Hello,

We supply malls and game halls, and we want a new machine: a seated virtual-reality shooting game for one player, brightly lit, with a screen on which passers-by follow the game. We expect to build about 120 a year, in lots of ten to twenty. It is a mid-priced product: it has to look solid, but cost counts.

There is no attendant. The player pays by phone from a code on the screen, sits down and starts without help. They must be able to aim 35 degrees to each side and 15 up and down. Each shot should be felt as a single knock, up to five a second. Whatever the player holds up may weigh 1.5 kg at most, and the trigger should take 2.5 to 6 N. The gun must not walk off. Whatever touches the face has to be replaceable.

Two people roll the machine into place through a doorway 1.1 m wide and 2 m high, and it then stays put. The floor space is 1.7 m long. We would like it under 130 kg. It must not tip when pushed with 250 N at its top, the usual test for floor-standing equipment. Players weigh up to 150 kg (1,500 N) and will sit on any edge of the seat and step on anything low. The seat should be 430 to 530 mm above the feet. People will lean on the place where the gun rests, so allow 250 N there. The onlookers' picture should be at least 600 mm wide.

It stands indoors, in dusty halls of up to 30 °C. It may draw 600 W, from 230 V sockets; we would like the same machine to run on 110 V too. The mains must be earthed and out of customers' reach.

Our shop cuts, bends, rolls, machines, welds and coats metal, and does joinery and upholstery. Suppliers nearby cast, mould, print and machine plastics and metals, pour foam, wind springs and assemble electronics.

Regards

## Design

**What the brief comes down to**

- Tipping: 250 N at a height of about 1.65 m is 412 Nm.
- Sitting: 1,500 N on the front edge of the seat, or on one end of it.
- Treading: 1,500 N on one heel.
- Holding: 1.5 kg for gun and optics together.
- Volume: 120 a year pays for jigs and programs, but not for steel moulds.

**Decisions**

1. **One deck carries player and tower.** A separate stool would save a long floor. But a tower of, say, 90 kg would then need wheels 412 / (90 x 9.81) = 0.47 m out on every side. That base reaches under the player's feet anyway, and a loose stool would leave the gun's reach undefined. So stool and tower stand 0.78 m apart on one deck of 1,500 x 700 mm, and the player's own floor is the tower's base.

2. **The viewer is fixed on the gun.** A strapped headset is lighter in the hands, but it needs adjusting for each player, a second cable and a second tracked object. With the display module on the gun's back, one motion sensor steers both view and aim, and the player only lifts the gun to the eyes. The price is about 1.35 kg in the hands.

3. **The deck plate is also ballast.** The corner castors stand 314 mm from the centreline; with their 23 mm trail turned inward, the wheels stand at 291 mm. At 149 kg the machine rights itself on them with 149 x 9.81 x 0.291 = 425 Nm, or 258 N at its 1,648 mm top. That margin is very thin, so in use it stands on screw feet, 314 mm out and with no trail: 149 x 9.81 x 0.314 = 459 Nm, or 278 N. The plate is 3 mm steel. At 2 mm the machine loses 8 kg and would still hold 141 x 9.81 x 0.314 / 1.648 = 264 N on its feet, but one heel would load the thinner plate with about 169 x (3 / 2)² = 380 MPa, and S235 yields at 235. Under the plate, two rails and ten cross members of 40 x 40 x 2 mm tube leave at most 125 mm of open plate where people tread.

4. **Six castors roll it, four screw feet carry it.** Four of the castors have brakes. A 150 kg player sitting halfway out to one end of the seat would put an estimated 133 kg on one corner castor if the middle pair is off the floor. Each is rated for 135 kg. On the very end of the seat it would be about 170 kg, too much for any of them. So once the machine is in place, four M12 feet are screwed down until the castors turn freely, and locked with a nut. They stand under the ends of two cross members, clear of the castors' swing. A player on the back corner of the seat puts an estimated 210 kg on one foot, and one who steps on the deck's corner behind the tower about 240 kg; each is rated for 400 kg. For rolling they wind up 16 mm.

5. **The stool is cut back for the heels.** A straight box would be stiffer, but the player could not draw the feet in to stand up. The foot is 222 mm long under a 430 mm seat, so 1,500 N on the nose overhangs by 208 mm. This makes 312 Nm, which the rear pair of M8 bolts, 142 mm behind the foot's front edge, holds with about 1,100 N each. The cushion's top is 435 + 43 = 478 mm above the deck.

6. **The tower is folded 1.5 mm steel.** An 18 mm MDF cabinet weighs about 13.5 kg/m², the steel 11.8, and the steel can be earthed. The column is 500 mm wide, with 50 mm wings that hold the side lights.

7. **A 32 inch monitor hangs on the column itself.** A 27 inch picture is 598 mm wide, just short; a 32 inch one is 698 mm. Four M6 screws in its 200 x 200 mm pattern pass through the column's front and the back of the lit surround. The surround, 910 mm wide, sets the machine's width.

8. **The gun rests in two open saddles.** Its weight holds it. The cheeks flare by 35 degrees over 24 mm, so they catch a gun that comes down 14 mm aside. Posts of 30 mm tube stand on a 4 mm shelf top, since a player will lean on them.

9. **A solenoid makes the knock.** A spinning eccentric gives a buzz, not single shots. A 24 V, 12 W solenoid throws its plunger and a steel weight 10 mm rearward. Five pulses of 30 ms a second are 15 % duty, against a rating of 25 %.

10. **The trigger slides against a coil spring.** The spring gives 3.1 N at rest and 4.5 N after 6 mm; the microswitch's lever brings the end to about 4.9 N. The slideway's end stops the trigger.

11. **Gun and viewer are printed.** The gun's halves are sintered nylon with 2.5 mm walls; the viewer is ABS. Two printed halves can differ by about 0.3 % in length, so only two spigots line them up, 256 mm apart: one in a round socket over the grip, one in a slot at the muzzle. The slot gives 1.0 mm each way, against 0.77 mm of possible difference.

12. **A steel lanyard goes taut before the cable.** It is 1.35 m long; the cable has 2.5 m between its glands. Aiming 40 degrees aside and 20 up or down needs an estimated 1.28 m.

13. **Inside the tower, the mains stay behind a locked door.** Two cam locks close it, and its air slots are 4 mm wide. At the back, the switched inlet and its connector would be within reach, so a folded steel cover closes them in. Its two screws can only be reached from inside the tower, and the cord leaves it by an 11 mm slot, too narrow for a finger. From there the cord runs in a fixed duct to a socket behind the machine, where the mains are also cut off; the duct, which isn't in the model yet, comes in the box and is fixed on site. About 365 W is released inside, 300 W of it by the computer. At half its rated 135 m³/h the fan carries off some 22.6 W per degree, so the air warms by about 16 °C.

**How each family is made**

- Frame: sawn square tube, square cuts, welded in a jig.
- Plates and panels: laser cut. Holes keep at least a thickness of metal round them.
- Rims and skirts: rolled at generous radii; the closed ones are butt welded where the seam shows least.
- Column, door, inlet cover and saddles: laser cut, folded and welded, with one inside radius for the cabinet sheet.
- All of these are powder coated after welding, with threads and earth points masked. Large panels have their edges broken by hand first.
- Gear plate, supply tray and coil bracket: zinc plated. On the first two, the unpainted surface earths what they carry.
- Diffusers and fins: laser-cut acrylic, stuck with elastic adhesive or screwed through wide holes.
- Cushion: routed plywood board and routed foam under a stretched cover.
- Face hood: self-skinning foam from a two-part mould, held by tape so that it can be changed.
- Recoil weight: turned. Trigger: sintered nylon, tumbled smooth. Its spring: coiled wire. Saddle rests: cut rubber sheet. Gun's control board: two layers, assembled by a supplier.
- Bought: castors, screw feet, monitor, computer, 24 V supply, lights, fan, loudspeakers, locks, hinges, solenoid, switch, display module and glands.

**Order of assembly**

1. Press the nuts into the deck plate; weld and coat the deck; screw on the castors and the feet.
2. Weld and coat column, stool, surround, marquee and posts.
3. Bolt column and stool down from above, through the door opening and the hatch.
4. Screw on the cushion from inside; close the hatch.
5. Fit diffusers, lights, loudspeakers, surround and marquee; earth the surround, then hang the monitor.
6. Fit fan, inlet and cord, and screw the inlet's cover on from inside; fit the gear plate, then the electrics; wire, earth and hang the door. Screw the posts on the shelf.
7. Lead the cable through the viewer housing to the control board. Fill the left half of the gun, close it with the right, screw on the viewer, plug in and screw on the display, and tape on the hood.
8. Connect the cable in the tower, fit the lanyard, lay the gun in its saddles, test earth and insulation.

**Check against the brief**

- Doorway 1.1 x 2 m, length 1.7 m: met; 910 wide without the loose cable, 1,648 high, 1,510 long over the deck light.
- Under 130 kg: **missed**, 149 kg. Even on the screw feet the push test alone needs 134 kg. I put the push first; a wider track or a lower tower would serve both. Question to the buyer: is 130 kg worth a wider deck and a lighter tower, both still to be worked out?
- 250 N at the top: to be tested. On the screw feet the sum gives about 278 N with the weight on the centreline, and about 276 N with the gun off its rest. On the castors alone it is 258 N, so the feet must be down before anyone plays. Pushed rearward, the machine settles on the back castors, 185 mm behind the feet, and holds more.
- Rolls, then stays put: six castors, four brakes to hold it until the screw feet are down; to be tested.
- 1,500 N on seat and deck: to be tested. The highest estimates are 137 MPa in the stool's foot and 169 MPa in the deck plate under one heel. Load the first machine. The inlet's cover, whose top is 91 mm above the deck, can be trodden on too; its strength has still to be worked out. A player on the very end of the seat would overload a corner castor, so the screw feet carry the machine: an estimated 240 kg on one at worst, with a player on the deck's corner behind the tower, against a rating of 400 kg.
- Seat 430 to 530 mm: met, 478 mm.
- 250 N on the gun's rest: about 43 MPa in the taller post, but sideways on the tip of the front saddle's cheek 250 x 70 / (30 x 4² / 6) = 219 MPa, too near the 235 of S235. That saddle must be made 40 mm wide along the gun before release, for 164 MPa, then tested with the shelf.
- Picture 600 mm: met, 698 mm.
- Held mass 1.5 kg: about 1.35 kg for gun and viewer; the hanging part of cable and lanyard comes on top, so weigh the first with them.
- Trigger 2.5 to 6 N: 3.1 to 4.9 N by calculation, without the slideway's friction and the spring's tolerance; measure the first guns, and change the spring if they leave the range.
- Five knocks a second: within the coil's duty. To cross 10 mm in 30 ms, plunger and weight (about 81 g) need a mean 1.8 N beyond the return spring; check this on the coil's force curve, then test the feel.
- Aim: the lanyard as drawn reaches by estimate, but with 1.28 of its 1.35 m used that is too close to count as shown; the shorter one from above must allow the same aim, to be tested with tall players.
- Start without help: screen and network socket are provided; to be tested with players.
- Replaceable face part: met by the taped hood.
- Gun stays with the machine: held by the lanyard; its nylon eye is to be pull-tested. It does **not** catch a dropped gun, since a rope that reaches the player from under the surround also reaches the deck. It must hang from above the surround instead, short enough to stop the gun over the player's feet; length, swing and the jerk on that eye have to be tried with a falling gun.
- 600 W: met; 300 W computer, 45 W monitor and about 175 W into the 24 V supply make 520 W.
- 230 V: met. 110 V: the voltage is met by rating; computer, monitor and 24 V supply take 100 to 240 V, and the cord is bought to suit the country. At 110 V the machine draws about 520 / 110 = 4.7 A at a power factor of 1, and the inlet's fuse is 6.3 A. That allows a factor down to 0.75, which must be specified for the supplies.
- Dusty halls of 30 °C: about 46 °C inside; a computer and a 24 V supply that bear this air must be specified, then tested. There is no dust filter, so the inside needs regular cleaning.
- Earthed and closed mains: provided in the tower, to be tested; the locked door closes the tower, the cover the inlet. Cord and plug stay within reach until a duct that encloses both is drawn and fitted.
- Cost: not costed.

Other weak spots: the lock cams clear the coated door frame by only 0.1 to 0.6 mm, and the gun's halves may show a step of up to about 1 mm at the muzzle.

I haven't yet drawn the lanyard's new place, the cord's duct, the wider front saddle, or a wider deck with a lighter tower, into the model that follows. The lanyard, the duct and the saddle hold up its release, and so does the weight until the buyer has answered.

design.py (build123d, millimetres) builds the pieces and their assembly, and ends with product, the parts list, where each made piece names the folder of its shop programs. Its other words: bodies: what moves as one, the first standing still; joins: how the copies of a body hold; joints: a tree, each at 0 in the pose drawn; after: joints that move first; holds_by: the pair that keeps a setting, or hand, or load; loose: taken away before the rest moves; stops: copies that meet at the end of a range; followers: pushed along until they touch; springs: their two ends; cables: drawn only; order: each copy with the way it comes from, and how far; show: about six seconds of the product at work; carries: the load of its use; yearly: how many are made in a year; spec: the ratings, loads, sizes and flows of such a product; turn: leaves its place by turning; aside: pushed off its place meanwhile. Part 1 of 3:

FILE: design.py
"""Seated VR shooting arcade machine: a wheeled deck with a stool, a lit tower, and a gun with a viewer."""

import functools
import math

from build123d import *


# Stock
SHEET, HEAVY, PLATE, OPAL = 1.5, 2, 4, 3  # cabinet sheet, skirt and brackets, feet and cradles, diffusers
BEND_R, SEAM = 2, 0.4  # inside radius on the brake; root gap of a butt weld
CLEAR = {3: 3.4, 4: 4.5, 5: 5.5, 6: 6.6}  # clearance holes
CLINCH = {4: (5.4, 7.9, 2), 5: (6.4, 8.7, 2), 6: (8.7, 11, 4), 8: (10.5, 12.7, 5.5)}  # self-clinching nuts: hole, body, height
NYLON_NUT = {3: (5.5, 2.4, 4), 4: (7, 3.2, 5), 5: (8, 4.7, 6.2)}  # ISO 10511: flats, hexagon, height
STUD_D = 5  # self-clinching earth studs, on bare metal
LEAD_HOLE = 5  # under each light, for its lead, which is potted in it with the light's adhesive
GROMMET, BIG_GROMMET = (12, 8, 16), (60, 50, 68)  # hole, bore and flange
FLEX_W, FLEX_T, FLEX_R = 12, 6, 16  # silicone LED flex for signs, and its tightest bend here
RING_FLEX = 12  # square flex for the surround's two rings: flex bends only across its strip, which stands upright in it
GLAND_HOLE = 20.2  # M20; every plug of the tether passes it

# Deck
DECK_L, DECK_W, DECK_R, SKIRT_H = 1500, 700, 50, 52
DECK_T = 3  # its weight also keeps the tower upright
DECK_FLEX = 15, 5
TUBE, TUBE_WALL, NUT_HOLE = 40, 2, 22  # frame
RAIL_L, RAIL_Y = DECK_L - 2 * DECK_R, DECK_W / 2 - HEAVY - TUBE / 2
PAD, PAD_T = 66, 6  # castor pads
CASTOR_H, CASTOR_PLATE, CASTOR_T, CASTOR_HOLES, CASTOR_TRAIL, WHEEL_D, WHEEL_W, FORK_W = 70, 60, 2.5, 48, 23, 50, 25, 30
CASTOR_X, MIDDLE_Y = (80, 750, 1420), 260
CORNER_Y = DECK_W / 2 - HEAVY - 1 - PAD / 2  # as far out as the skirt allows: the machine stands wide, and the pedals swing out from under the deck
CASTOR_TURN = 0, 0, 0, 0, -90, -90
PEDAL_AT = -33, 0, -14.5
FOOT_M, FOOT_FLATS, FOOT_D, FOOT_H, FOOT_STEM = 12, 18, 50, 12, 40  # screw feet, which take the load off the castors; drawn as they reach the floor
FOOT_PAD, FOOT_NUT_H, FOOT_LOCK_H = 50, 36, 6
FRAME_Z = CASTOR_H + PAD_T
DECK_Z = FRAME_Z + TUBE + DECK_T
BOLT_Y, BOLT_HOLE = (-180, 180), 11  # M8 bolts from above into the deck's clinch nuts, with room for the weldments' scatter
JOIST_X = 335, 475, 615, CASTOR_X[1], 910, 1070

# Stool, heights from the deck
SEAT_L, SEAT_H, SEAT_FOOT_L, KNEE_Z, NOSE_Z = 430, 435, 222, 274, 340
SEAT_BOLT_X = CASTOR_X[0], 195
HATCH_W, HATCH_H, HATCH_Z, HATCH_LAP, HATCH_SCREW_IN = 520, 400, 215, 35, 17
CUSHION_L, CUSHION_W, CUSHION_R, CUSHION_H = 414, 684, 55, 43
CROWN, CROWN_R = (16, 40), (10, 50)  # the edge falls 16 in 40, blended below and above
CLOTH, CLOTH_WRAP, BOARD_T = 1, 20, 12
CUSHION_SCREWS, TEE_NUT_D = (270, 400), 8

# Column, x from its lower front and z from the deck
TOWER_X, COL_W, COL_D, COL_H, SHOULDER = 1211, 500, 224, 1526, 20
STEP_X, SLOPE_Z, STEP_Z = 44, 567, 648
SLOTS, SLOT_PITCH, SLOT_W, SLOT_L, SLOT_UP = 15, 19, 11, 62, 42
WING_X, WING, WING_H = 66, 50, 1482
WINDOW_W, WINDOW_R, WINDOWS = 38, 12, ((65, 567), (623, 691))
COL_BOLT_X = 24, CASTOR_X[2] - TOWER_X
DECK_LEAD, DECK_EARTH = (112, -80), (112, 80)
SPEAKER, SPEAKER_SCREWS, SPEAKER_Y, SPEAKER_Z = 78, 63, 115, 691  # under the surround, facing the player
SIDE_Y = COL_W / 2 + WING

# Light boxes: width, height, corner radius, depth
SURROUND, SURROUND_Z = (910, 664, 110, 40), 1066
INNER_RING = 792, 536, 60
SURROUND_SCREWS, SURROUND_LEAD, SURROUND_EARTH = (460, 610), -230, (-45, -185)
MARQUEE, MARQUEE_Z = (500, 98, FLEX_R, 52), 1474
MARQUEE_SCREWS, MARQUEE_LEAD = 300, -25
PLAQUE, PLAQUE_X, PLAQUE_Z = (96, 206, FLEX_R, 35), 170, (996, 1279)
PLAQUE_RING, PLAQUE_SLIT, PLAQUE_BRIDGE, PLAQUE_WINDOW = (72, 180, 8), 7, 3, (33, 138)
PLAQUE_OPENING = 82, 192, 9
MONITOR, MONITOR_PICTURE = (732, 438, 33), (698, 393)
MONITOR_HUMP, MONITOR_LAP, MONITOR_GAP, VESA = (400, 280), 15, 2, 200  # it hangs by its hump alone, VESA 200 x 200, M6
TETHER_Z, TETHER_D = (SURROUND_Z + SURROUND[1] / 2 + MARQUEE_Z - MARQUEE[1] / 2) / 2, 8  # the tether leaves between surround and marquee
EYE_PLATE, EYE_PLATE_AT, EYE_DROP = 30, (24, -338), 18  # the lanyard's lug, under the surround

# Fins
FIN_X, FIN_T, FIN_OUT, FIN_BULGE, FIN_R = 144, 10, 46, 87, 40
FIN_Z = 44, 443, 489, 620, 666, 819
FIN_TAB, FIN_TAB_Z, FIN_SCREW_IN, LUG_T = (28, 50), (120, 330, 555, 760), 17, 5
FIN_HOLE = 6  # for M4: the acrylic grows when warm

# Shelf and cradles
SHELF_D, SHELF_H, SHELF_R, SHELF_Z = 168, 67, 24, 412
POST, POST_WALL, POST_X, POST_Y = 30, 1.5, -136, (92, -180)
POST_FOOT, POST_SCREWS = 60, 44
FRONT_SADDLE_W, FRONT_FLOOR, REAR_SADDLE_W, REAR_SADDLE_L, CHEEK = 54, 32, 60, 36, 50
FLARE_L, FLARE_ANGLE = 24, 35  # the cheeks' tops lead the gun in
REST, REST_T = 24, 10  # rubber rests

# Back of the column and what is inside
OPENING_W, OPENING_H, DOOR_Z = 430, 1180, 700
DOOR_W, DOOR_H, DOOR_D = 460, 1210, 14  # its depth lets the locks' cams pass behind the coated frame
DOOR_STOP, DOOR_STOP_AT, DOOR_EARTH = (40, 20), (-100, OPENING_H / 2 - 3), (150, -80)
HINGE_D, HINGE_L, HINGE_Z, LOCK_Y, LOCK_Z = 10, 50, (250, 1150), -188, (-400, 400)
VENT_W, VENT_PITCH, DOOR_VENT_Z = 4, 9, 200
FAN, FAN_T, FAN_SCREWS, FAN_Z, GUARD_WIRE = 120, 25, 105, 1385, 2
INLET_AT, INLET_CUT, INLET_SCREWS, BOOT_L = (130, 55), (27.5, 47.5), 40, 48  # IEC 60320 C14
INLET_COVER, COVER_Z, COVER_FLANGE, COVER_SCREWS, CORD_SLOT = (60, 89, 42), 46.5, 16, 78, 11  # it ends below the door
NETWORK_AT = -130, 55  # RJ45: the player pays by phone, from a code on the screen
EARTH_AT, PLUG_AT, PLUG_D = ((50, 55), (0, 55)), (1535, 400), 37  # CEE 7/7 plug
GEAR_W, GEAR_H, GEAR_Z, GEAR_X, GEAR_FLANGE, GEAR_FEET = 400, 400, 330, 22, 28, (378, 340)
UNIT_EAR, UNIT_HOLE_OUT = 14, 8  # each unit is screwed on by its ears, from the door's side
COMPUTER, COMPUTER_AT = (300, 220, 140), (0, -80)
SUPPLY, SUPPLY_AT, SUPPLY_SCREWS, SUPPLY_STEP, SUPPLY_PITCH = (215, 115, 30), (-57, 120), (150, 50), (17, 13), 9.5
AMPLIFIER, AMPLIFIER_AT = (70, 50, 22), (113, 115)
BLOCK, BLOCK_AT, POLE_PITCH = (60, 28, 22), (113, 60), 16
FUSE_BOX, FUSE_BOX_AT, WAY_PITCH = (84, 45, 25), (113, 172), 7
CLIP_D, CLIP_Y, CLIP_Z = 20, 60, (780, 1250)
BAR, BAR_L, BAR_Y, BAR_Z, SLOT_BAR_L, SLOT_BAR_Z = (16, 10), 600, 245, (400, 1140), 300, 550

# Gun: x toward the muzzle, y up, z to its right
GUN_Y, GUN_Z, GUN_TILT, WALL = -34, 637, 7, 2.5
GUN_HALF, GUN_BACK, RAIL_BOTTOM, TAIL_BOTTOM, PANEL = 24, -128, -68, -8, 1.5
GUN_BLOCKS = (  # side outline, half width, chamfer
    ([(GUN_BACK, -24), (-20, -24), (10, -29), (241, -29), (240, 12), (233, 38), (-10, 38), (-35, 32), (GUN_BACK, 32)], GUN_HALF, 5),
    ([(-10, 20), (226, 20), (226, 46), (213, 54), (187, 54), (173, 47), (67, 47), (3, 55), (-10, 50)], 10, 2.5),
    ([(GUN_BACK, 10), (-8, 10), (-8, 48), (GUN_BACK, 128)], 18, 4),
    ([(70, RAIL_BOTTOM), (135, RAIL_BOTTOM), (243, -58), (246, -33), (232, -12), (70, -12)], 21, 5),
    ([(26, -76), (52, -93), (87, -93), (87, -10), (26, -10)], 18, 4),
    ([(49, -82), (84, -86), (84, -36), (70, -36), (52, -54)], 20, 2),
)
GRIP_HALF, GRIP_R = 16, 11
GRIP = (-15, -90, -24), (-32, -76, -24), (-50, -68, -24), (-72, -69, -23), (-105, -77, -22), (-132, -78, -22), (-152, -79, -18)  # y, back, front
GUARD_AT, GUARD, GUARD_T, GUARD_HALF = (1, -49), (50, 46, 12), 7, 9
PANELS = [(12, -23), (235, -23), (234, 1), (36, 1)], [(-90, -16), (-14, -18), (8, 15), (-28, 26), (-116, 26)]
SLIDE_LINE = (204, 32), (176, 10), (26, 10), (-2, -20)
SIGHT_SLOT = (64, 25), (78, 17), (158, 19), (174, 31), (84, 31)
MARKS = {  # by the half width of their face: first middle, step, count, length, width, angle
    GUN_HALF: (((221, -13), (-27, 0), 3, 9, 4, 120), ((226, 21), (-11, 0), 2, 18, 3, 65), ((-25, -4), (-20, 0), 3, 20, 4, 45),
               ((-68, 11), (-2, 5), 3, 72, 2, 0), ((40, 17), (-1, 4.5), 4, 40, 2, 0), ((62, -10), (0, 0), 1, 34, 13, 0)),
    21: (((180, -51), (0, 0), 1, 104, 2.5, 3),),
    18: (((-46, 49), (-20, 0), 2, 18, 3, 145),),
    GRIP_HALF: (((-58, -87), (0, 0), 1, 96, 1.5, 85), ((-47, -143), (0, 0), 1, 32, 4, 165)),
}
SHELL_SCREWS = (208, -2), (220, -44), (92, -10), (62, -72), (-32, -84), (-45, -128), (-48, 8), (-28, 48), (-112, -11), (-114, 92)
SHELL_BOSS, SHELL_HOLE, SHELL_HEAD, SHELL_SLOT = 11, 4.5, 7.6, 1  # across; at the muzzle each is longer by the last
SPIGOT_AT, SOCKET, SOCKET_L = (SHELL_SCREWS[6], SHELL_SCREWS[0]), 7.3, 9  # a round socket over the grip, a slot at the muzzle
MOUNT_Y, MOUNT_Z, MOUNT_T, MOUNT_RIB, WIRE_HOLE = (8, 76, 108), 9, 6, (18, 11), (44, 16)  # six screws draw the viewer on to the gun's back
SCREW_SEAT, SPIGOT, SHELF_IN_GUN, PLAY = 12, (7, 2), -14, 0.3
EYE_AT, EYE_T = (-92, 80, 26), 8  # for the lanyard
TRIGGER_Y, TRIGGER_H, TRIGGER_T, TRIGGER_FRONT, TRIGGER_BACK, TRIGGER_PULL = -51, 28, 10, -5, -57, 6  # 33 of its length are guided
LUG_X, LUG, NOTCH_X, NOTCH = -31, (5, 10, 3), -37.6, (9, 8)  # its stop lugs, and the notch that takes the switch's lever
SPRING_X, SPRING_L, SPRING_D, SPRING_WIRE, SPRING_COILS, SPRING_FREE = -65, 26, 6, 0.5, 16, 39  # 3.1 to 4.5 N
SWITCH_AT, SWITCH, SWITCH_HOLES = (-53, -97), (27.8, 15.9, 10.3), ((-11.1, 5.15), (11.1, -5.15))  # V3 microswitch
LEVER_AT, LEVER, LEVER_SLOPE = (-11.5, 8.2, SWITCH[2] / 2), (50, 0.5, 4.4), 6.9
SWITCH_TAGS = (-9, -13, -90), (19, -1.5, 0), (19, 4.5, 0)  # COM, NO and NC: eye and direction
COIL_AT, COIL, COIL_AXIS, COIL_HOLES, STROKE, PLUNGER_TAIL, PLUNGER_TIP = (8, 4.5), (39, 28, 24), 13.1, 20, 10, 45.5, -20.5
WEIGHT_D, WEIGHT_L, WEIGHT_X, WEIGHT_BORE, WEIGHT_EDGE, PIN_D, PIN_L, PIN_X = 24, 17, 37.5, (10.2, 8.5), 0.5, 3, 20, 41.3
BRACKET_W, BRACKET_H, BUFFER_T, BRACKET_SCREWS = 46, 22, 3, [(x, y) for x in (-15, 30) for y in (-18.5, 18.5)]
PCB_AT, PCB, PCB_HOLES = (148, -2), (76, 40, 1.6, 2), (67, 31)
PCB_HOLE, TETHER_PLUG, TRIGGER_PLUG, COIL_PLUG = 3.2, (-27, 1), (-11, -14), (18, -14)

# Viewer
VIEW_Y, VIEW_W, VIEW_H, VIEW_BACK, VIEW_R, VIEW_EDGE = 108, 184, 104, -250, 60, 40
BRIDGE, BRIDGE_X, GLAND_X, TAIL_L = (92, 56, 182), -178, -196, 45
EAR, EAR_AT, EAR_OUT, EAR_SEAM = (96, 36, 7), (-240, 132), 95, -275
HOOD, HOOD_MOUTH, HOOD_BACK, HOOD_T, HOOD_DRAFT = (174, 120, 50), (136, 70, 32), -300, 14, 1.5
FACE_X, FACE_R = -236, 95  # the brow; at each eye this curve lies 13 from the lens
NOSE, NOSE_X = ((30, -64), (9, -14)), -200  # half width and height, below and above
LENS_X, LENS_D, LENS_H, LENS_PITCH = -219, 48, 9, 63
HEADSET, HEADSET_X, HEADSET_SCREWS = (150, 78, 23, 44), -168, (22, 80)  # the display module: width, height, corner, depth

MIN = Align.CENTER, Align.CENTER, Align.MIN
MAX = Align.CENTER, Align.CENTER, Align.MAX


def grid(dx, dy, at=(0, 0)):
    """The corners of a rectangle; two points if dy is 0."""
    return [(at[0] + x, at[1] + y) for x in (-dx / 2, dx / 2) for y in sorted({-dy / 2, dy / 2})]


def folded(corners, radius=BEND_R, t=SHEET):
    """Section of a bent strip: one face runs through the corners, and the strip lies to its left."""
    p = [Vector(c) for c in corners]
    with BuildSketch() as section:
        with BuildLine():
            FilletPolyline(p, radius=[radius + t * ((b - a).cross(c - b).Z > 0) for a, b, c in zip(p, p[1:], p[2:])])
            offset(amount=t, side=Side.LEFT)
        make_face()
    return section.sketch


def flat(w, h, r, t, *holes):
    """A plate with round corners on z = 0; holes are (diameter, points)."""
    with BuildPart() as plate:
        with BuildSketch():
            RectangleRounded(w, h, r)
            for d, points in holes:
                with Locations(*points):
                    Circle(d / 2, mode=Mode.SUBTRACT)
        extrude(amount=t)
    return plate.part


def ring(w, h, r, wide, high):
    with BuildPart() as band:
        with BuildSketch():
            RectangleRounded(w, h, r)
            RectangleRounded(w - 2 * wide, h - 2 * wide, r - wide, mode=Mode.SUBTRACT)
        extrude(amount=high)
    return band.part


def tube(size, wall, length):
    return ring(size, size, 2 * wall, wall, length)


# ---------------------------------------------------------------- Deck
BOLT_X = *SEAT_BOLT_X, *(TOWER_X + x for x in COL_BOLT_X)
CROSS_L = 2 * RAIL_Y - TUBE


def make_deck_plate():
    bolts = [(x - DECK_L / 2, y) for x in BOLT_X for y in BOLT_Y]
    lead, earth = ([(TOWER_X + x - DECK_L / 2, y)] for x, y in (DECK_LEAD, DECK_EARTH))
    return flat(DECK_L, DECK_W, DECK_R, DECK_T, (CLINCH[8][0], bolts), (GROMMET[0], lead), (STUD_D, earth))


def make_deck_skirt():
    x, y = DECK_L / 2, DECK_W / 2
    with BuildPart() as skirt:
        extrude(folded([(-x, -SEAM / 2), (-x, -y), (x, -y), (x, -SEAM / 2)], DECK_R - HEAVY, HEAVY), SKIRT_H, dir=(0, 0, 1))
    return skirt.part


def make_rail():
    return tube(TUBE, TUBE_WALL, RAIL_L)


def make_joist():
    return tube(TUBE, TUBE_WALL, CROSS_L)


def make_cross_tube():
    with BuildPart() as cross:
        add(make_joist())
        with Locations(*[Location((0, 0, CROSS_L / 2 + y), (-90, 0, 0)) for y in BOLT_Y]):
            Cylinder(NUT_HOLE / 2, TUBE, align=MIN, mode=Mode.SUBTRACT)  # room for the deck plate's nuts
    return cross.part


def make_castor_pad():
    return flat(PAD, PAD, 9, PAD_T, (6, grid(CASTOR_HOLES, CASTOR_HOLES)))


def make_foot_pad():
    return flat(FOOT_PAD, FOOT_PAD, 6, PAD_T)


# ---------------------------------------------------------------- Stool
HATCH_SCREWS = grid(HATCH_W - 2 * HATCH_SCREW_IN, HATCH_H - 2 * HATCH_SCREW_IN)
SEAT_IN = SEAT_L - 2 * SHEET, DECK_W - 2 * SHEET, DECK_R - SHEET
SEAT_UNDER = (SEAT_FOOT_L, 0), (SEAT_FOOT_L, KNEE_Z), (SEAT_L - DECK_R, NOSE_Z), (SEAT_L, NOSE_Z)


def make_seat_wall():
    with BuildPart() as wall:
        with Locations((SEAT_L / 2, 0)):
            add(ring(SEAT_L, DECK_W, DECK_R, SHEET, SEAT_H))
        with Locations((SEAT_L, 0)):  # butt weld in the nose
            Box(4 * SHEET, SEAM, SEAT_H, align=MIN, mode=Mode.SUBTRACT)
        with BuildSketch(Plane.XZ):  # room for the heels
            Polygon(*SEAT_UNDER, (SEAT_L, 0))
        extrude(amount=DECK_W, both=True, mode=Mode.SUBTRACT)
        with BuildSketch(Plane.YZ.shift_origin((0, 0, HATCH_Z))):
            RectangleRounded(HATCH_W - 2 * HATCH_LAP, HATCH_H - 2 * HATCH_LAP, 10)
            with Locations(*HATCH_SCREWS):
                Circle(CLINCH[5][0] / 2)
        extrude(amount=SHEET, mode=Mode.SUBTRACT)
    return wall.part


def make_seat_front():
    with BuildPart() as front:
        with BuildSketch(Plane.XZ):
            add(folded(SEAT_UNDER))
        extrude(amount=DECK_W / 2, both=True)
        with Locations((SEAT_L / 2, 0)):
            add(flat(*SEAT_IN, SEAT_H), mode=Mode.INTERSECT)
    return front.part


def make_seat_top():
    return flat(*SEAT_IN, HEAVY, (CLEAR[6], grid(*CUSHION_SCREWS)))


def make_seat_foot():
    length = SEAT_FOOT_L - 2 * SHEET
    with BuildPart() as foot:
        with BuildSketch() as outline:
            with Locations((SEAT_FOOT_L / 2, 0)):
                Rectangle(length, SEAT_IN[1])
            fillet(outline.vertices().group_by(Axis.X)[0], SEAT_IN[2])
            with Locations((sum(SEAT_BOLT_X) / 2, 0)):
                RectangleRounded(SEAT_BOLT_X[1] - SEAT_BOLT_X[0] - TUBE, SEAT_IN[1] - 2 * TUBE, 20, mode=Mode.SUBTRACT)
            with Locations(*[(x, y) for x in SEAT_BOLT_X for y in BOLT_Y]):
                Circle(BOLT_HOLE / 2, mode=Mode.SUBTRACT)
        extrude(amount=PLATE)
    return foot.part


def make_seat_hatch():
    return flat(HATCH_W, HATCH_H, 6, SHEET, (CLEAR[5], HATCH_SCREWS))


BOARD = CUSHION_L - 2 * CLOTH, CUSHION_W - 2 * CLOTH, CUSHION_R - CLOTH

def padded(low):
    """The cushion's form inside its cover, from the height low."""
    with BuildPart() as pad:
        with BuildSketch(Plane.XY.offset(low)):
            RectangleRounded(*BOARD)
        extrude(amount=CUSHION_H - CLOTH - low)
        top = pad.faces().sort_by(Axis.Z)[-1]
        chamfer(top.edges(), *CROWN[::-1], reference=top)
        for level, radius in zip((CUSHION_H - CLOTH - CROWN[0], CUSHION_H - CLOTH), CROWN_R):
            fillet(pad.edges().filter_by(Plane.XY).filter_by_position(Axis.Z, level - 0.1, level + 0.1), radius)
    return pad.part


def make_cushion_board():
    with BuildPart() as board:
        add(flat(*BOARD, BOARD_T, (TEE_NUT_D, grid(*CUSHION_SCREWS))))
        add(ring(*BOARD, CLOTH_WRAP, CLOTH), mode=Mode.SUBTRACT)  # rebate for the hem
    return board.part


def make_cushion_foam():
    return padded(BOARD_T)


def make_cushion_cover():
    with BuildPart() as cover:
        add(padded(CLOTH))
        offset(amount=CLOTH, kind=Kind.INTERSECTION)
        add(padded(CLOTH), mode=Mode.SUBTRACT)
        with BuildSketch():  # the hem wraps under the board
            RectangleRounded(BOARD[0] - 2 * CLOTH_WRAP, BOARD[1] - 2 * CLOTH_WRAP, BOARD[2] - CLOTH_WRAP)
        extrude(amount=CLOTH, mode=Mode.SUBTRACT)
    return cover.part


# ---------------------------------------------------------------- Column
FRONT_LINE = (0, 0), (0, SLOPE_Z), (STEP_X, STEP_Z), (STEP_X, COL_H)
HEAD_LINE = [(COL_W / 2, WING_H), (COL_W / 2, COL_H - SHOULDER), (COL_W / 2 - SHOULDER, COL_H), (SHOULDER - COL_W / 2, COL_H), (-COL_W / 2, COL_H - SHOULDER), (-COL_W / 2, WING_H)]
SIDE_LINE = (0, -COL_W / 2), (WING_X, -COL_W / 2), (WING_X + WING, -SIDE_Y), (COL_D, -SIDE_Y)
SLOPE_FACE = Plane((0, 0, SLOPE_Z), (0, -1, 0), (-1, 0, STEP_X / (STEP_Z - SLOPE_Z)))

SHELF_LEAD_Z = SHELF_Z - SHELF_H / 2
FIN_LEAD = FIN_X + FIN_T / 2, FIN_Z[0] - FLEX_T / 2
SPEAKERS_AT = grid(2 * SPEAKER_Y, 0, (0, SPEAKER_Z))
SPEAKER_HOLES = [p for at in SPEAKERS_AT for p in grid(SPEAKER_SCREWS, SPEAKER_SCREWS, at)]


def bevel_face(side, z):
    """The outside of a wing's 45 degree face; side -1 is the near wing."""
    return Plane((WING_X + WING / 2, side * (SIDE_Y - WING / 2), z), (-side, -1, 0), (-1, side, 0))


def inside_head():
    """The column's inside as the player sees it, without the wings."""
    with BuildSketch() as inside:
        Polygon((COL_W / 2, -SHEET), *HEAD_LINE[1:-1], (-COL_W / 2, -SHEET))
        fillet(inside.vertices().sort_by(Axis.Y)[2:], BEND_R + SHEET)
        offset(amount=-SHEET)
    return inside.sketch


def vents(d):
    """Finger-proof slots that fill a circle."""
    with BuildSketch() as slots:
        rows = int((d - 20) / 2 / VENT_PITCH)
        for y in (k * VENT_PITCH for k in range(-rows, rows + 1)):
            with Locations((0, y)):
                SlotOverall(round(math.sqrt(d * d - 4 * y * y)), VENT_W)
    return slots.sketch


def make_column_front():
    with BuildPart() as front:
        with BuildSketch(Plane.XZ):
            add(folded(FRONT_LINE[::-1]))
        extrude(amount=COL_W / 2, both=True)
        with BuildSketch(Plane.YZ):
            add(inside_head())
        extrude(amount=COL_D, mode=Mode.INTERSECT)
        with BuildSketch(SLOPE_FACE):
            with Locations((0, SLOT_UP)), GridLocations(SLOT_PITCH, 0, SLOTS, 1):
                SlotOverall(SLOT_L, SLOT_W, rotation=90)
        extrude(amount=-SHEET, mode=Mode.SUBTRACT)
        with BuildSketch(Plane.YZ):
            with Locations(*grid(VESA, VESA, (0, SURROUND_Z)), *grid(*SURROUND_SCREWS, (0, SURROUND_Z)), *grid(MARQUEE_SCREWS, 0, (0, MARQUEE_Z))):
                Circle(CLEAR[6] / 2)
            with Locations((0, SHELF_LEAD_Z), (0, SURROUND_Z + SURROUND_LEAD), (0, MARQUEE_Z + MARQUEE_LEAD)):
                Circle(GROMMET[0] / 2)
            with Locations((0, SURROUND_Z)):
                Circle(BIG_GROMMET[0] / 2)
            with Locations((0, TETHER_Z)):
                Circle(GLAND_HOLE / 2)
            with Locations(*SPEAKERS_AT):
                add(vents(SPEAKER - 10))
            with Locations(*SPEAKER_HOLES):
                Circle(CLEAR[4] / 2)
        extrude(amount=COL_D, mode=Mode.SUBTRACT)
    return front.part


def make_near_side():
    with BuildPart() as side:
        extrude(folded(SIDE_LINE), WING_H, dir=(0, 0, 1))
        with BuildSketch(Plane.XZ):
            Polygon(*FRONT_LINE[1:], (0, COL_H))
        extrude(amount=SIDE_Y, mode=Mode.SUBTRACT)
        for low, high in WINDOWS:
            with BuildSketch(bevel_face(-1, (low + high) / 2)):
                RectangleRounded(WINDOW_W, high - low, WINDOW_R)
            extrude(amount=-SHEET, mode=Mode.SUBTRACT)
        with BuildSketch(Plane.XZ.offset(SIDE_Y)):
            with Locations(*[(PLAQUE_X, z) for z in PLAQUE_Z]):
                RectangleRounded(*PLAQUE_OPENING)
            with Locations(*[(FIN_X - 0.5, z) for z in FIN_TAB_Z]):  # wide enough for thick acrylic
                Rectangle(FIN_T + 2, FIN_TAB[1] + 2, align=(Align.MIN, Align.CENTER))
            with Locations(FIN_LEAD):
                Circle(LEAD_HOLE / 2)
        extrude(amount=-SHEET, mode=Mode.SUBTRACT)
    return side.part


def make_far_side():  # as the near one
    return make_near_side().mirror(Plane.XZ)


def make_column_head():
    with BuildPart() as head:
        with BuildSketch(Plane.YZ.offset(STEP_X)):
            add(folded(HEAD_LINE))
        extrude(amount=COL_D - STEP_X, dir=(1, 0, 0))
    return head.part


def make_wing_cap():
    with BuildPart() as cap:
        with BuildSketch():
            Polygon((WING, -WING), (COL_D - WING_X, -WING), (COL_D - WING_X, 0), (0, 0))
        extrude(amount=SHEET)
    return cap.part


FAN_HOLES = grid(FAN_SCREWS, FAN_SCREWS, (0, FAN_Z))
COVER_HOLES = grid(COVER_SCREWS, 0, (INLET_AT[0], COVER_Z))


def make_column_back():
    with BuildPart() as back:
        with BuildSketch():
            add(inside_head())
            Rectangle(2 * (SIDE_Y - SHEET), WING_H, align=MIN[1:])
            with Locations((0, DOOR_Z)):
                RectangleRounded(OPENING_W, OPENING_H, 10, mode=Mode.SUBTRACT)
            with Locations((0, FAN_Z)):
                add(vents(FAN - 5), mode=Mode.SUBTRACT)
            with Locations(NETWORK_AT):
                Circle(GLAND_HOLE / 2, mode=Mode.SUBTRACT)
            with Locations(*FAN_HOLES, *COVER_HOLES):
                Circle(CLEAR[4] / 2, mode=Mode.SUBTRACT)
            with Locations(INLET_AT):
                RectangleRounded(*INLET_CUT, 2, mode=Mode.SUBTRACT)
            with Locations(*grid(INLET_SCREWS, 0, INLET_AT)):
                Circle(CLEAR[3] / 2, mode=Mode.SUBTRACT)
            with Locations(*EARTH_AT):
                Circle(STUD_D / 2, mode=Mode.SUBTRACT)
        extrude(amount=SHEET)
    return back.part


def make_inlet_cover():  # screwed on from inside the tower; its slot is open below, to slip over the cord
    w, h, deep = INLET_COVER
    x, out = w / 2, w / 2 + COVER_FLANGE
    with BuildPart() as cover:
        with BuildSketch(Plane.XZ):
            add(folded([(out, SHEET), (x, SHEET), (x, deep), (-x, deep), (-x, SHEET), (-out, SHEET)]))
        extrude(amount=h / 2, both=True)
        with BuildSketch(Plane.XZ.offset(-h / 2)) as top:
            Rectangle(w, deep, align=MIN[1:])
            fillet(top.vertices().group_by(Axis.Y)[-1], BEND_R + SHEET)
        extrude(amount=SHEET)
        with BuildSketch(Plane.XY.offset(deep)):
            with Locations((0, INLET_AT[1] - 13.5 - COVER_Z - h / 2)):
                SlotCenterToCenter(h, CORD_SLOT, rotation=90)
        extrude(amount=-SHEET, mode=Mode.SUBTRACT)
        with Locations(*grid(COVER_SCREWS, 0)):
            Hole(CLINCH[4][0] / 2)
    return cover.part


def make_column_foot():
    bolts = [(x - COL_D / 2, y) for x in COL_BOLT_X for y in BOLT_Y]
    with BuildPart() as foot:
        add(flat(COL_D - 2 * SHEET, COL_W - 2 * SHEET, 2, PLATE, (BOLT_HOLE, bolts)))
        add(flat(COL_D - 2 * TUBE, COL_W - 2 * TUBE, 20, PLATE), mode=Mode.SUBTRACT)
    return foot.part


def make_door():
    x, y, corner = DOOR_W / 2, DOOR_H / 2, 2 * (BEND_R + 2 * SHEET)
    with BuildPart() as door:
        for plane, half, long in ((Plane.XZ, x, DOOR_H), (Plane.YZ, y, DOOR_W)):
            with BuildSketch(plane):
                add(folded([(half, 0), (half, DOOR_D), (-half, DOOR_D), (-half, 0)]))
            extrude(amount=(long - corner) / 2, both=True)
        with BuildSketch(*[Location((LOCK_Y, z, DOOR_D)) for z in LOCK_Z]):  # 19 mm cam lock holes with flats
            Circle(9.6)
            Rectangle(20, 16.2, mode=Mode.INTERSECT)
        with BuildSketch(Plane.XY.offset(DOOR_D)):
            with Locations((0, DOOR_VENT_Z - DOOR_Z)), GridLocations(110, VENT_PITCH, 3, 8):
                SlotOverall(100, VENT_W)
            with Locations(DOOR_EARTH):
                Circle(STUD_D / 2)
        extrude(amount=-SHEET, mode=Mode.SUBTRACT)
    return door.part


def make_door_stop():  # lies under the opening's edge, so that the shut door can't be lifted off its pins
    return flat(*DOOR_STOP, 1, PLATE)


def make_eye_plate():
    with BuildPart() as lug:
        with BuildSketch() as outline:
            Rectangle(EYE_PLATE, EYE_PLATE, align=(Align.CENTER, Align.MAX))
            fillet(outline.vertices().group_by(Axis.Y)[0], EYE_PLATE - EYE_DROP)
            with Locations((0, -EYE_DROP)):
                Circle(4, mode=Mode.SUBTRACT)
        extrude(amount=PLATE)
    return lug.part


def ears(size, at=(0, 0)):
    """The holes by which a unit is screwed on: two, or four on a large one."""
    return grid(size[0] + 2 * UNIT_HOLE_OUT, max(size[1] - 60, 0), at)


GEAR_SEAT = 2 * SHEET + LUG_T - GEAR_X
TRAY_SCREWS = SUPPLY_SCREWS[0], SUPPLY[1] + 2 * UNIT_HOLE_OUT
GEAR_HOLES = ears(COMPUTER, COMPUTER_AT) + ears(AMPLIFIER, AMPLIFIER_AT) + ears(BLOCK, BLOCK_AT) + ears(FUSE_BOX, FUSE_BOX_AT) + grid(*TRAY_SCREWS, SUPPLY_AT)
SUPPLY_HOLES = grid(*SUPPLY_SCREWS, SUPPLY_AT)


def make_supply_tray():  # gives the supply its ears
    return flat(SUPPLY_SCREWS[0] + 20, SUPPLY[1] + 2 * UNIT_EAR, 4, HEAVY, (CLEAR[4], grid(*SUPPLY_SCREWS) + grid(*TRAY_SCREWS)))


def make_gear_plate():  # carries the electrics
    x, web, low = GEAR_W / 2, GEAR_W / 2 - GEAR_FLANGE, GEAR_SEAT
    with BuildPart() as plate:
        with BuildSketch(Plane.XZ):
            add(folded([(x, low), (web, low), (web, 0), (-web, 0), (-web, low), (-x, low)]))
        extrude(amount=GEAR_H / 2, both=True)
        for d, points in ((CLEAR[4], grid(*GEAR_FEET)), (CLINCH[4][0], GEAR_HOLES), (11, SUPPLY_HOLES)):  # the last clear the heads under the tray
            with Locations(*points):
                Hole(d / 2)
    return plate.part


# ---------------------------------------------------------------- Light boxes, shelf and cradles
def rim(w, h, r, depth, lead=True):
    """A strip rolled round a light box, and butt welded underneath."""
    with BuildPart() as strip:
        add(ring(w, h, r, SHEET, depth))
        with Locations((0, -h / 2)):
            Box(SEAM, 4 * SHEET, depth, align=MIN, mode=Mode.SUBTRACT)
        if lead:
            with Locations(Location((0, h / 2, depth - FLEX_W / 2 - 1), (90, 0, 0))):
                Cylinder(LEAD_HOLE / 2, 4 * SHEET, mode=Mode.SUBTRACT)
    return strip.part


def lid(box, *holes):
    """The face or back that is welded inside a rim."""
    return flat(box[0] - 2 * SHEET, box[1] - 2 * SHEET, box[2] - SHEET, SHEET, *holes)


def rim_light(box):
    return ring(box[0] + 2 * FLEX_T, box[1] + 2 * FLEX_T, box[2] + FLEX_T, FLEX_T, FLEX_W)


RING_LEADS = [(0, (RING_FLEX - h) / 2) for h in (SURROUND[1], INNER_RING[1])]


def make_surround_rim():
    return rim(*SURROUND, lead=False)


def make_surround_face():
    with BuildPart() as face:
        add(lid(SURROUND, (LEAD_HOLE, RING_LEADS)))
        add(flat(MONITOR[0] - 2 * MONITOR_LAP, MONITOR[1] - 2 * MONITOR_LAP, 10, SHEET), mode=Mode.SUBTRACT)
    return face.part


def make_surround_back():
    return lid(SURROUND, (CLEAR[6], grid(VESA, VESA)), (CLINCH[6][0], grid(*SURROUND_SCREWS)), (STUD_D, [SURROUND_EARTH]),
               (BIG_GROMMET[2] + 6, [(0, 0)]), (GROMMET[2] + 6, [(0, SURROUND_LEAD)]))


def make_marquee_rim():
    return rim(*MARQUEE)


def make_marquee_face():
    return lid(MARQUEE)


def make_marquee_back():
    return lid(MARQUEE, (CLINCH[6][0], grid(MARQUEE_SCREWS, 0)), (GROMMET[2] + 6, [(0, MARQUEE_LEAD)]))


def make_plaque_rim():
    return rim(*PLAQUE)


def make_plaque_face():
    w, h, r = PLAQUE_RING
    with BuildPart() as face:
        add(lid(PLAQUE))
        with BuildSketch():
            RectangleRounded(w, h, r)
            RectangleRounded(w - 2 * PLAQUE_SLIT, h - 2 * PLAQUE_SLIT, r - PLAQUE_SLIT + 1, mode=Mode.SUBTRACT)
            Rectangle(PLAQUE_BRIDGE, h, mode=Mode.SUBTRACT)
            Rectangle(w, PLAQUE_BRIDGE, mode=Mode.SUBTRACT)
            RectangleRounded(*PLAQUE_WINDOW, 2)
        extrude(amount=SHEET, mode=Mode.SUBTRACT)
    return face.part


def make_plaque_diffuser():
    return flat(*(size - 2 for size in PLAQUE_OPENING), OPAL)


def make_window_diffuser():
    return flat(WINDOW_W + 16, WINDOWS[1][1] - WINDOWS[0][0] + 16, 4, OPAL)


def make_slot_diffuser():
    return flat(SLOTS * SLOT_PITCH + 10, SLOT_L + 12, 4, OPAL)


FIN_LINE = list(zip((0, FIN_OUT, FIN_OUT, FIN_BULGE, FIN_BULGE, FIN_OUT, FIN_OUT, 0), (FIN_Z[0], *FIN_Z, FIN_Z[-1])))
FIN_HOLES = [(-FIN_SCREW_IN, z) for z in FIN_TAB_Z]


def fin_outline():
    with BuildSketch() as outline:
        Polygon(*FIN_LINE)
        fillet(outline.vertices().filter_by(lambda v: FIN_Z[0] + 1 < v.Y < FIN_Z[-1] - 1), FIN_R)
        fillet(outline.vertices().filter_by(lambda v: v.X > 0 and not FIN_Z[0] + 1 < v.Y < FIN_Z[-1] - 1), FLEX_R)
    return outline.sketch


def make_fin():
    with BuildPart() as fin:
        with BuildSketch():
            add(fin_outline())
            with Locations(*[(-FIN_TAB[0] / 2, z) for z in FIN_TAB_Z]):
                Rectangle(*FIN_TAB)
            with Locations(*FIN_HOLES):
                Circle(FIN_HOLE / 2, mode=Mode.SUBTRACT)
        extrude(amount=FIN_T)
    return fin.part


def make_tapped_lug():
    return flat(2 * (FIN_SCREW_IN - SHEET), FIN_TAB[1] + 14, 1, LUG_T, (4, [(0, 0)]))


SHELF_LINE = (0, COL_W / 2), (-SHELF_D, COL_W / 2), (-SHELF_D, -COL_W / 2), (0, -COL_W / 2)
POST_HOLES = [p for y in POST_Y for p in grid(POST_SCREWS, POST_SCREWS, (POST_X, y))]


def make_shelf_rim():
    with BuildPart() as strip:
        extrude(folded(SHELF_LINE, SHELF_R - SHEET), SHELF_H, dir=(0, 0, 1))
        with Locations(Location((-SHELF_D, 0, FLEX_W / 2 + 1), (0, 90, 0))):
            Cylinder(LEAD_HOLE / 2, 4 * SHEET, mode=Mode.SUBTRACT)
    return strip.part


def shelf_plate(t):
    with BuildPart() as plate:
        with BuildSketch() as outline:
            Rectangle(SHELF_D - SHEET, COL_W - 2 * SHEET, align=(Align.MAX, Align.CENTER))
            fillet(outline.vertices().group_by(Axis.X)[0], SHELF_R - SHEET)
        extrude(amount=t)
    return plate.part


def make_shelf_bottom():
    return shelf_plate(SHEET)


def make_shelf_top():
    with BuildPart() as top:
        add(shelf_plate(PLATE))
        with Locations(*POST_HOLES):
            Hole(CLINCH[5][0] / 2)
    return top.part


def make_post_foot():
    return flat(POST_FOOT, POST_FOOT, 6, PLATE, (CLEAR[5], grid(POST_SCREWS, POST_SCREWS)), (8, [(0, 0)]))


def post_height(y, underside):
    """From the foot to the saddle, at the post's axis."""
    tilt = math.radians(GUN_TILT)
    return GUN_Z + (y - GUN_Y) * math.tan(tilt) + (underside - REST_T - PLATE) / math.cos(tilt) - SHELF_Z - PLATE


FRONT_POST_H, REAR_POST_H = post_height(POST_Y[0], RAIL_BOTTOM), post_height(POST_Y[1], TAIL_BOTTOM)


def post(height):
    with BuildPart() as upright:
        add(tube(POST, POST_WALL, height + POST))
        split(bisect_by=Plane(Location((0, 0, height), (GUN_TILT, 0, 0))), keep=Keep.BOTTOM)
    return upright.part


def make_front_post():
    return post(FRONT_POST_H)


def make_rear_post():
    return post(REAR_POST_H)


def cheek(x):
    """A saddle's side at x: upright, then flared outward."""
    angle = math.radians(FLARE_ANGLE)
    return [(x, CHEEK), (x + math.copysign(FLARE_L * math.sin(angle), x), CHEEK + FLARE_L * math.cos(angle))]


def saddle(line, length, plane=Plane.XZ):
    with BuildPart() as fork:
        with BuildSketch(plane):
            add(folded(line, PLATE, PLATE))
        extrude(amount=length / 2, both=True)
        fillet(fork.edges().filter_by(lambda e: e.center().Z > CHEEK + FLARE_L / 2 and e.length < 2 * PLATE), 5)
    return fork.part


def both_sides(half_line):
    return [(-x, z) for x, z in half_line[::-1]] + half_line


def make_front_saddle():
    x, floor = FRONT_SADDLE_W / 2, FRONT_FLOOR / 2
    return saddle(both_sides([(floor, 0), (x, x - floor), *cheek(x)]), POST)


def make_rear_saddle():
    bend = 2 * PLATE + 2  # with its relief
    x, tail = REAR_SADDLE_W / 2, -REAR_SADDLE_L / 2 - bend
    with BuildPart() as pocket:
        add(saddle(both_sides([(x, 0), *cheek(x)]), REAR_SADDLE_L))
        add(saddle([*cheek(tail)[::-1], (tail, 0), (0, 0)], 2 * (x - bend), Plane.YZ))  # keeps the gun's tail from sliding off
    return pocket.part


def make_rest():
    return flat(REST, REST, 3, REST_T)


# ---------------------------------------------------------------- Gun
BRACKET_HOLES = [(COIL_AT[0] + x, COIL_AT[1] + y) for x, y in BRACKET_SCREWS]
SWITCH_SCREWS = [(SWITCH_AT[0] + y, SWITCH_AT[1] + x) for x, y in SWITCH_HOLES]
MOUNTS = [Location((GUN_BACK, y, z), (0, -90, 0)) for y in MOUNT_Y for z in (-MOUNT_Z, MOUNT_Z)]  # each looks at the player
TRIGGER_STOP = TRIGGER_BACK - TRIGGER_PULL
REARWARD = Align.MAX, Align.CENTER, Align.CENTER

def gun_form(inset):
    """The gun's outside, or with an inset the room in it."""
    with BuildPart() as form:
        for y, back, front in GRIP:
            with BuildSketch(Plane.XZ.offset(-max(y, GRIP[-1][0] + inset))):
                with Locations(((back + front) / 2, 0)):
                    RectangleRounded(front - back - 2 * inset, 2 * (GRIP_HALF - inset), GRIP_R - inset)
        loft()
        for outline, half, edge in GUN_BLOCKS:
            with BuildPart() as block:
                with BuildSketch():
                    Polygon(*outline)
                    if inset:
                        offset(amount=-inset, kind=Kind.INTERSECTION)
                extrude(amount=half - inset, both=True)
                sides = block.edges().group_by(Axis.Z)
                chamfer(sides[0] + sides[-1], edge - 0.6 * inset)
    return form.part


def at_shell_screws(d):
    """Round, but oblong at the muzzle's two screws: the halves shrink to different lengths."""
    with BuildSketch() as spots:
        with Locations(*SHELL_SCREWS[:2]):
            SlotCenterToCenter(SHELL_SLOT, d)
        with Locations(*SHELL_SCREWS[2:]):
            Circle(d / 2)
    return spots.sketch

@functools.cache
def gun_shell():
    """Both halves as one, with all that they have alike."""
    with BuildPart() as room:
        add(gun_form(WALL))
        with BuildSketch():  # screw bosses, the eye's root and the trigger's guide stay solid
            add(at_shell_screws(SHELL_BOSS))
            with Locations(*[(GUN_BACK, y) for y in MOUNT_Y]):
                Rectangle(*MOUNT_RIB, align=(Align.MIN, Align.CENTER))
            with Locations(EYE_AT[:2]):
                Circle(14)
            with Locations((GRIP[0][1], TRIGGER_Y)):
                Rectangle(-GRIP[0][1], TRIGGER_H + 8, align=(Align.MIN, Align.CENTER))
        extrude(amount=GUN_HALF, both=True, mode=Mode.SUBTRACT)
        with BuildSketch(Plane.XY.offset(GUN_HALF - 4 - WALL), Plane.XY.offset(-GUN_HALF)):  # behind the sight slots
            Polygon(*SIGHT_SLOT)
            offset(amount=WALL, kind=Kind.INTERSECTION)
        extrude(amount=4 + WALL, mode=Mode.SUBTRACT)
    with BuildPart() as shell:
        add(gun_form(0))
        with BuildSketch():  # trigger guard
            with Locations(GUARD_AT):
                Rectangle(GUARD[0] + 12, GUARD[1] + 2 * GUARD_T)
                RectangleRounded(*GUARD, mode=Mode.SUBTRACT)
        extrude(amount=GUARD_HALF, both=True)
        with BuildSketch():
            for outline in PANELS:
                Polygon(*outline)
        extrude(amount=GUN_HALF + PANEL, both=True)
        add(room.part, mode=Mode.SUBTRACT)
        for half, marks in MARKS.items():
            with BuildSketch(Plane.XY.offset(half - 0.8), Plane.XY.offset(-half - PANEL)):
                for (x, y), (dx, dy), count, long, wide, angle in marks:
                    with Locations(*[(x + k * dx, y + k * dy) for k in range(count)]):
                        SlotOverall(long, wide, rotation=angle)
                if half == GUN_HALF:
                    add(folded(SLIDE_LINE, 3, 2))
            extrude(amount=PANEL + 0.8, mode=Mode.SUBTRACT)
        with BuildSketch(Plane.XY.offset(GUN_HALF - 4), Plane.XY.offset(-GUN_HALF)):
            Polygon(*SIGHT_SLOT)
        extrude(amount=4, mode=Mode.SUBTRACT)
        with Locations(Location((GUN_BLOCKS[0][0][4][0], COIL_AT[1], 0), (0, 90, 0))):  # muzzle
            Cylinder(9, 12, mode=Mode.SUBTRACT)
        with Locations((0, TRIGGER_Y)):  # the trigger's slideway, whose end stops the pull
            Box(-TRIGGER_STOP, TRIGGER_H + 2 * PLAY, TRIGGER_T + 2 * PLAY, align=REARWARD, mode=Mode.SUBTRACT)
            with Locations((LUG_X, 0)):
                Box(LUG[0] + TRIGGER_PULL + 1, LUG[1] + 2, TRIGGER_T + 2 * LUG[2] + 1, align=REARWARD, mode=Mode.SUBTRACT)
            with Locations((NOTCH_X + 1, -TRIGGER_H / 2)):
                Box(TRIGGER_PULL + 3, 2 * NOTCH[1], LEVER[2] + 2, align=REARWARD, mode=Mode.SUBTRACT)
            with Locations(Location((SPRING_X, 0, 0), (0, 90, 0))):
                Cylinder(SPRING_D / 2 + 0.4, 4, align=MIN, mode=Mode.SUBTRACT)
        with Locations(*MOUNTS):
            Cylinder(1.65, MOUNT_RIB[0] - 3, align=MAX, mode=Mode.SUBTRACT)
        with Locations(Location((GUN_BACK, WIRE_HOLE[0], 0), (0, 90, 0))):
            Cylinder(WIRE_HOLE[1] / 2, 4 * WALL, mode=Mode.SUBTRACT)
    return shell.part


def make_left_shell():  # holds the works
    with BuildPart() as half:
        add(gun_shell())
        split(bisect_by=Plane.XY, keep=Keep.BOTTOM)
        with Locations(*[(x, y, SHELF_IN_GUN) for x, y in BRACKET_HOLES + grid(*PCB_HOLES, PCB_AT)]):
            Cylinder(3.5, GUN_HALF + SHELF_IN_GUN - 1, align=MAX)
            Cylinder(1.15, 8.4, align=MAX, mode=Mode.SUBTRACT)
        with Locations((*SWITCH_AT, -SWITCH[2] / 2)):
            Box(SWITCH[1] + 2, SWITCH[0] + 2, GRIP_HALF - SWITCH[2] / 2 - 2, align=MAX)
        with Locations(*[(x, y, -SWITCH[2] / 2) for x, y in SWITCH_SCREWS]):
            Hole(1.15, 7.5)
        with Locations((SWITCH_AT[0] + 3, TRIGGER_Y, -10.5)):  # for the switch's leads
            Box(6, TRIGGER_H + 10, 5, mode=Mode.SUBTRACT)
        with Locations(*SPIGOT_AT):  # two spigots line the halves up
            Cylinder(SPIGOT[0] / 2, SPIGOT[1], align=MIN)
        with Locations(*SHELL_SCREWS):
            Hole(1.4, 14)
    return half.part


def make_right_shell():  # outside as the left one
    with BuildPart() as half:
        add(gun_shell())
        split(bisect_by=Plane.XY, keep=Keep.TOP)
        with BuildSketch():  # sockets for the spigots
            with Locations(SPIGOT_AT[0]):
                Circle(SOCKET / 2)
            with Locations(SPIGOT_AT[1]):
                SlotOverall(SOCKET_L, SOCKET)
        extrude(amount=SPIGOT[1] + PLAY, mode=Mode.SUBTRACT)
        for d, floor in (SHELL_HOLE, 0), (SHELL_HEAD, SCREW_SEAT):
            with BuildSketch(Plane.XY.offset(floor)):
                add(at_shell_screws(d))
            extrude(amount=GUN_HALF + PANEL - floor, mode=Mode.SUBTRACT)
        with BuildSketch(Plane.XZ.offset(-EYE_AT[1]).shift_origin(EYE_AT)):  # eye for the lanyard
            with Locations((0, -4)):
                SlotOverall(24, 16, rotation=90)
            Circle(2.5, mode=Mode.SUBTRACT)
        extrude(amount=EYE_T / 2, both=True)
    return half.part


def make_trigger():
    with BuildPart() as trigger:
        with BuildSketch():
            with Locations((TRIGGER_BACK, 0)):
                Rectangle(TRIGGER_FRONT - TRIGGER_BACK, TRIGGER_H, align=(Align.MIN, Align.CENTER))
            with Locations((NOTCH_X, -TRIGGER_H / 2)):
                Rectangle(*NOTCH, align=(Align.MAX, Align.MIN), mode=Mode.SUBTRACT)
            with Locations((TRIGGER_FRONT + 15, 0)):  # for the finger
                Circle(19, mode=Mode.SUBTRACT)
        extrude(amount=TRIGGER_T / 2, both=True)
        fillet(trigger.edges().filter_by(GeomType.CIRCLE), 2)
        with Locations((LUG_X, 0)):
            Box(*LUG[:2], TRIGGER_T + 2 * LUG[2], align=REARWARD)
        with Locations(Location((SPRING_X + SPRING_L, 0, 0), (0, 90, 0))):
            Cylinder(SPRING_D / 2 + 0.4, SPRING_L, align=MAX, mode=Mode.SUBTRACT)
    return trigger.part


def sleeve(d, bore, length):
    with BuildPart() as bush:
        Cylinder(d / 2, length, align=MIN)
        Hole(bore / 2)
    return bush.part


def make_trigger_spring():
    return sleeve(SPRING_D, SPRING_D - 2 * SPRING_WIRE, SPRING_L)


def make_recoil_weight():  # pinned on the plunger's tail
    d, deep = WEIGHT_BORE
    with BuildPart() as weight:
        Cylinder(WEIGHT_D / 2, WEIGHT_L, align=MIN)
        chamfer(weight.edges().sort_by(Axis.Z)[0], WEIGHT_EDGE)
        Cylinder(d / 2, deep, align=MIN, mode=Mode.SUBTRACT)
        with Locations((0, 0, deep)):  # the drill's point
            Cone(d / 2, 0, d / 2 / math.tan(math.radians(59)), align=MIN, mode=Mode.SUBTRACT)
        with Locations(Location((0, 0, PIN_X - WEIGHT_X), (90, 0, 0))):
            Hole(PIN_D / 2)
    return weight.part


def make_coil_bracket():  # passes the plunger's rearward knock on its core to the gun, and stops the weight's return on a buffer
    stop = WEIGHT_X + WEIGHT_L + BUFFER_T + HEAVY
    with BuildPart() as bracket:
        with BuildSketch(Plane.XZ):
            add(folded([(-COIL[0] / 2 - 2, 0), (stop, 0), (stop, BRACKET_H)], t=HEAVY))
        extrude(amount=BRACKET_W / 2, both=True)
        with Locations(*grid(COIL_HOLES, 0), *BRACKET_SCREWS):
            Hole(CLEAR[3] / 2)
    return bracket.part


def make_gun_board():
    return flat(*PCB[:2], PCB[3], PCB[2], (PCB_HOLE, grid(*PCB_HOLES)))


# ---------------------------------------------------------------- Viewer
VIEW_BOTTOM, HEADSET_BOTTOM = VIEW_Y - VIEW_H / 2, VIEW_Y - HEADSET[1] / 2
HEADSET_HOLES = grid(*HEADSET_SCREWS, (HEADSET_X - HEADSET[3] / 2, 0))
HEADSET_SEATS = [Location((x, HEADSET_BOTTOM, z), (90, 0, 0)) for x, z in HEADSET_HOLES]  # each looks down
SEAT_T = 3  # under a screw's head


def across(x):
    """A section of the viewer, looking toward the player."""
    return Plane((x, VIEW_Y, 0), (0, 0, 1), (-1, 0, 0))


def face_room(grown=0):
    """The curve of the face, or one that lies so much further forward."""
    with BuildPart() as room:
        with Locations(Location((FACE_X - FACE_R, VIEW_Y, 0), (90, 0, 0))):
            Cylinder(FACE_R + grown, 2 * HOOD[1])
    return room.part


def nose_room():
    with BuildPart() as room:
        with BuildSketch(across(NOSE_X)) as outline:
            Polygon(*both_sides(list(NOSE)))
            fillet(outline.vertices().group_by(Axis.Y)[-1], 8)
        extrude(amount=NOSE_X - HOOD_BACK)
    return room.part
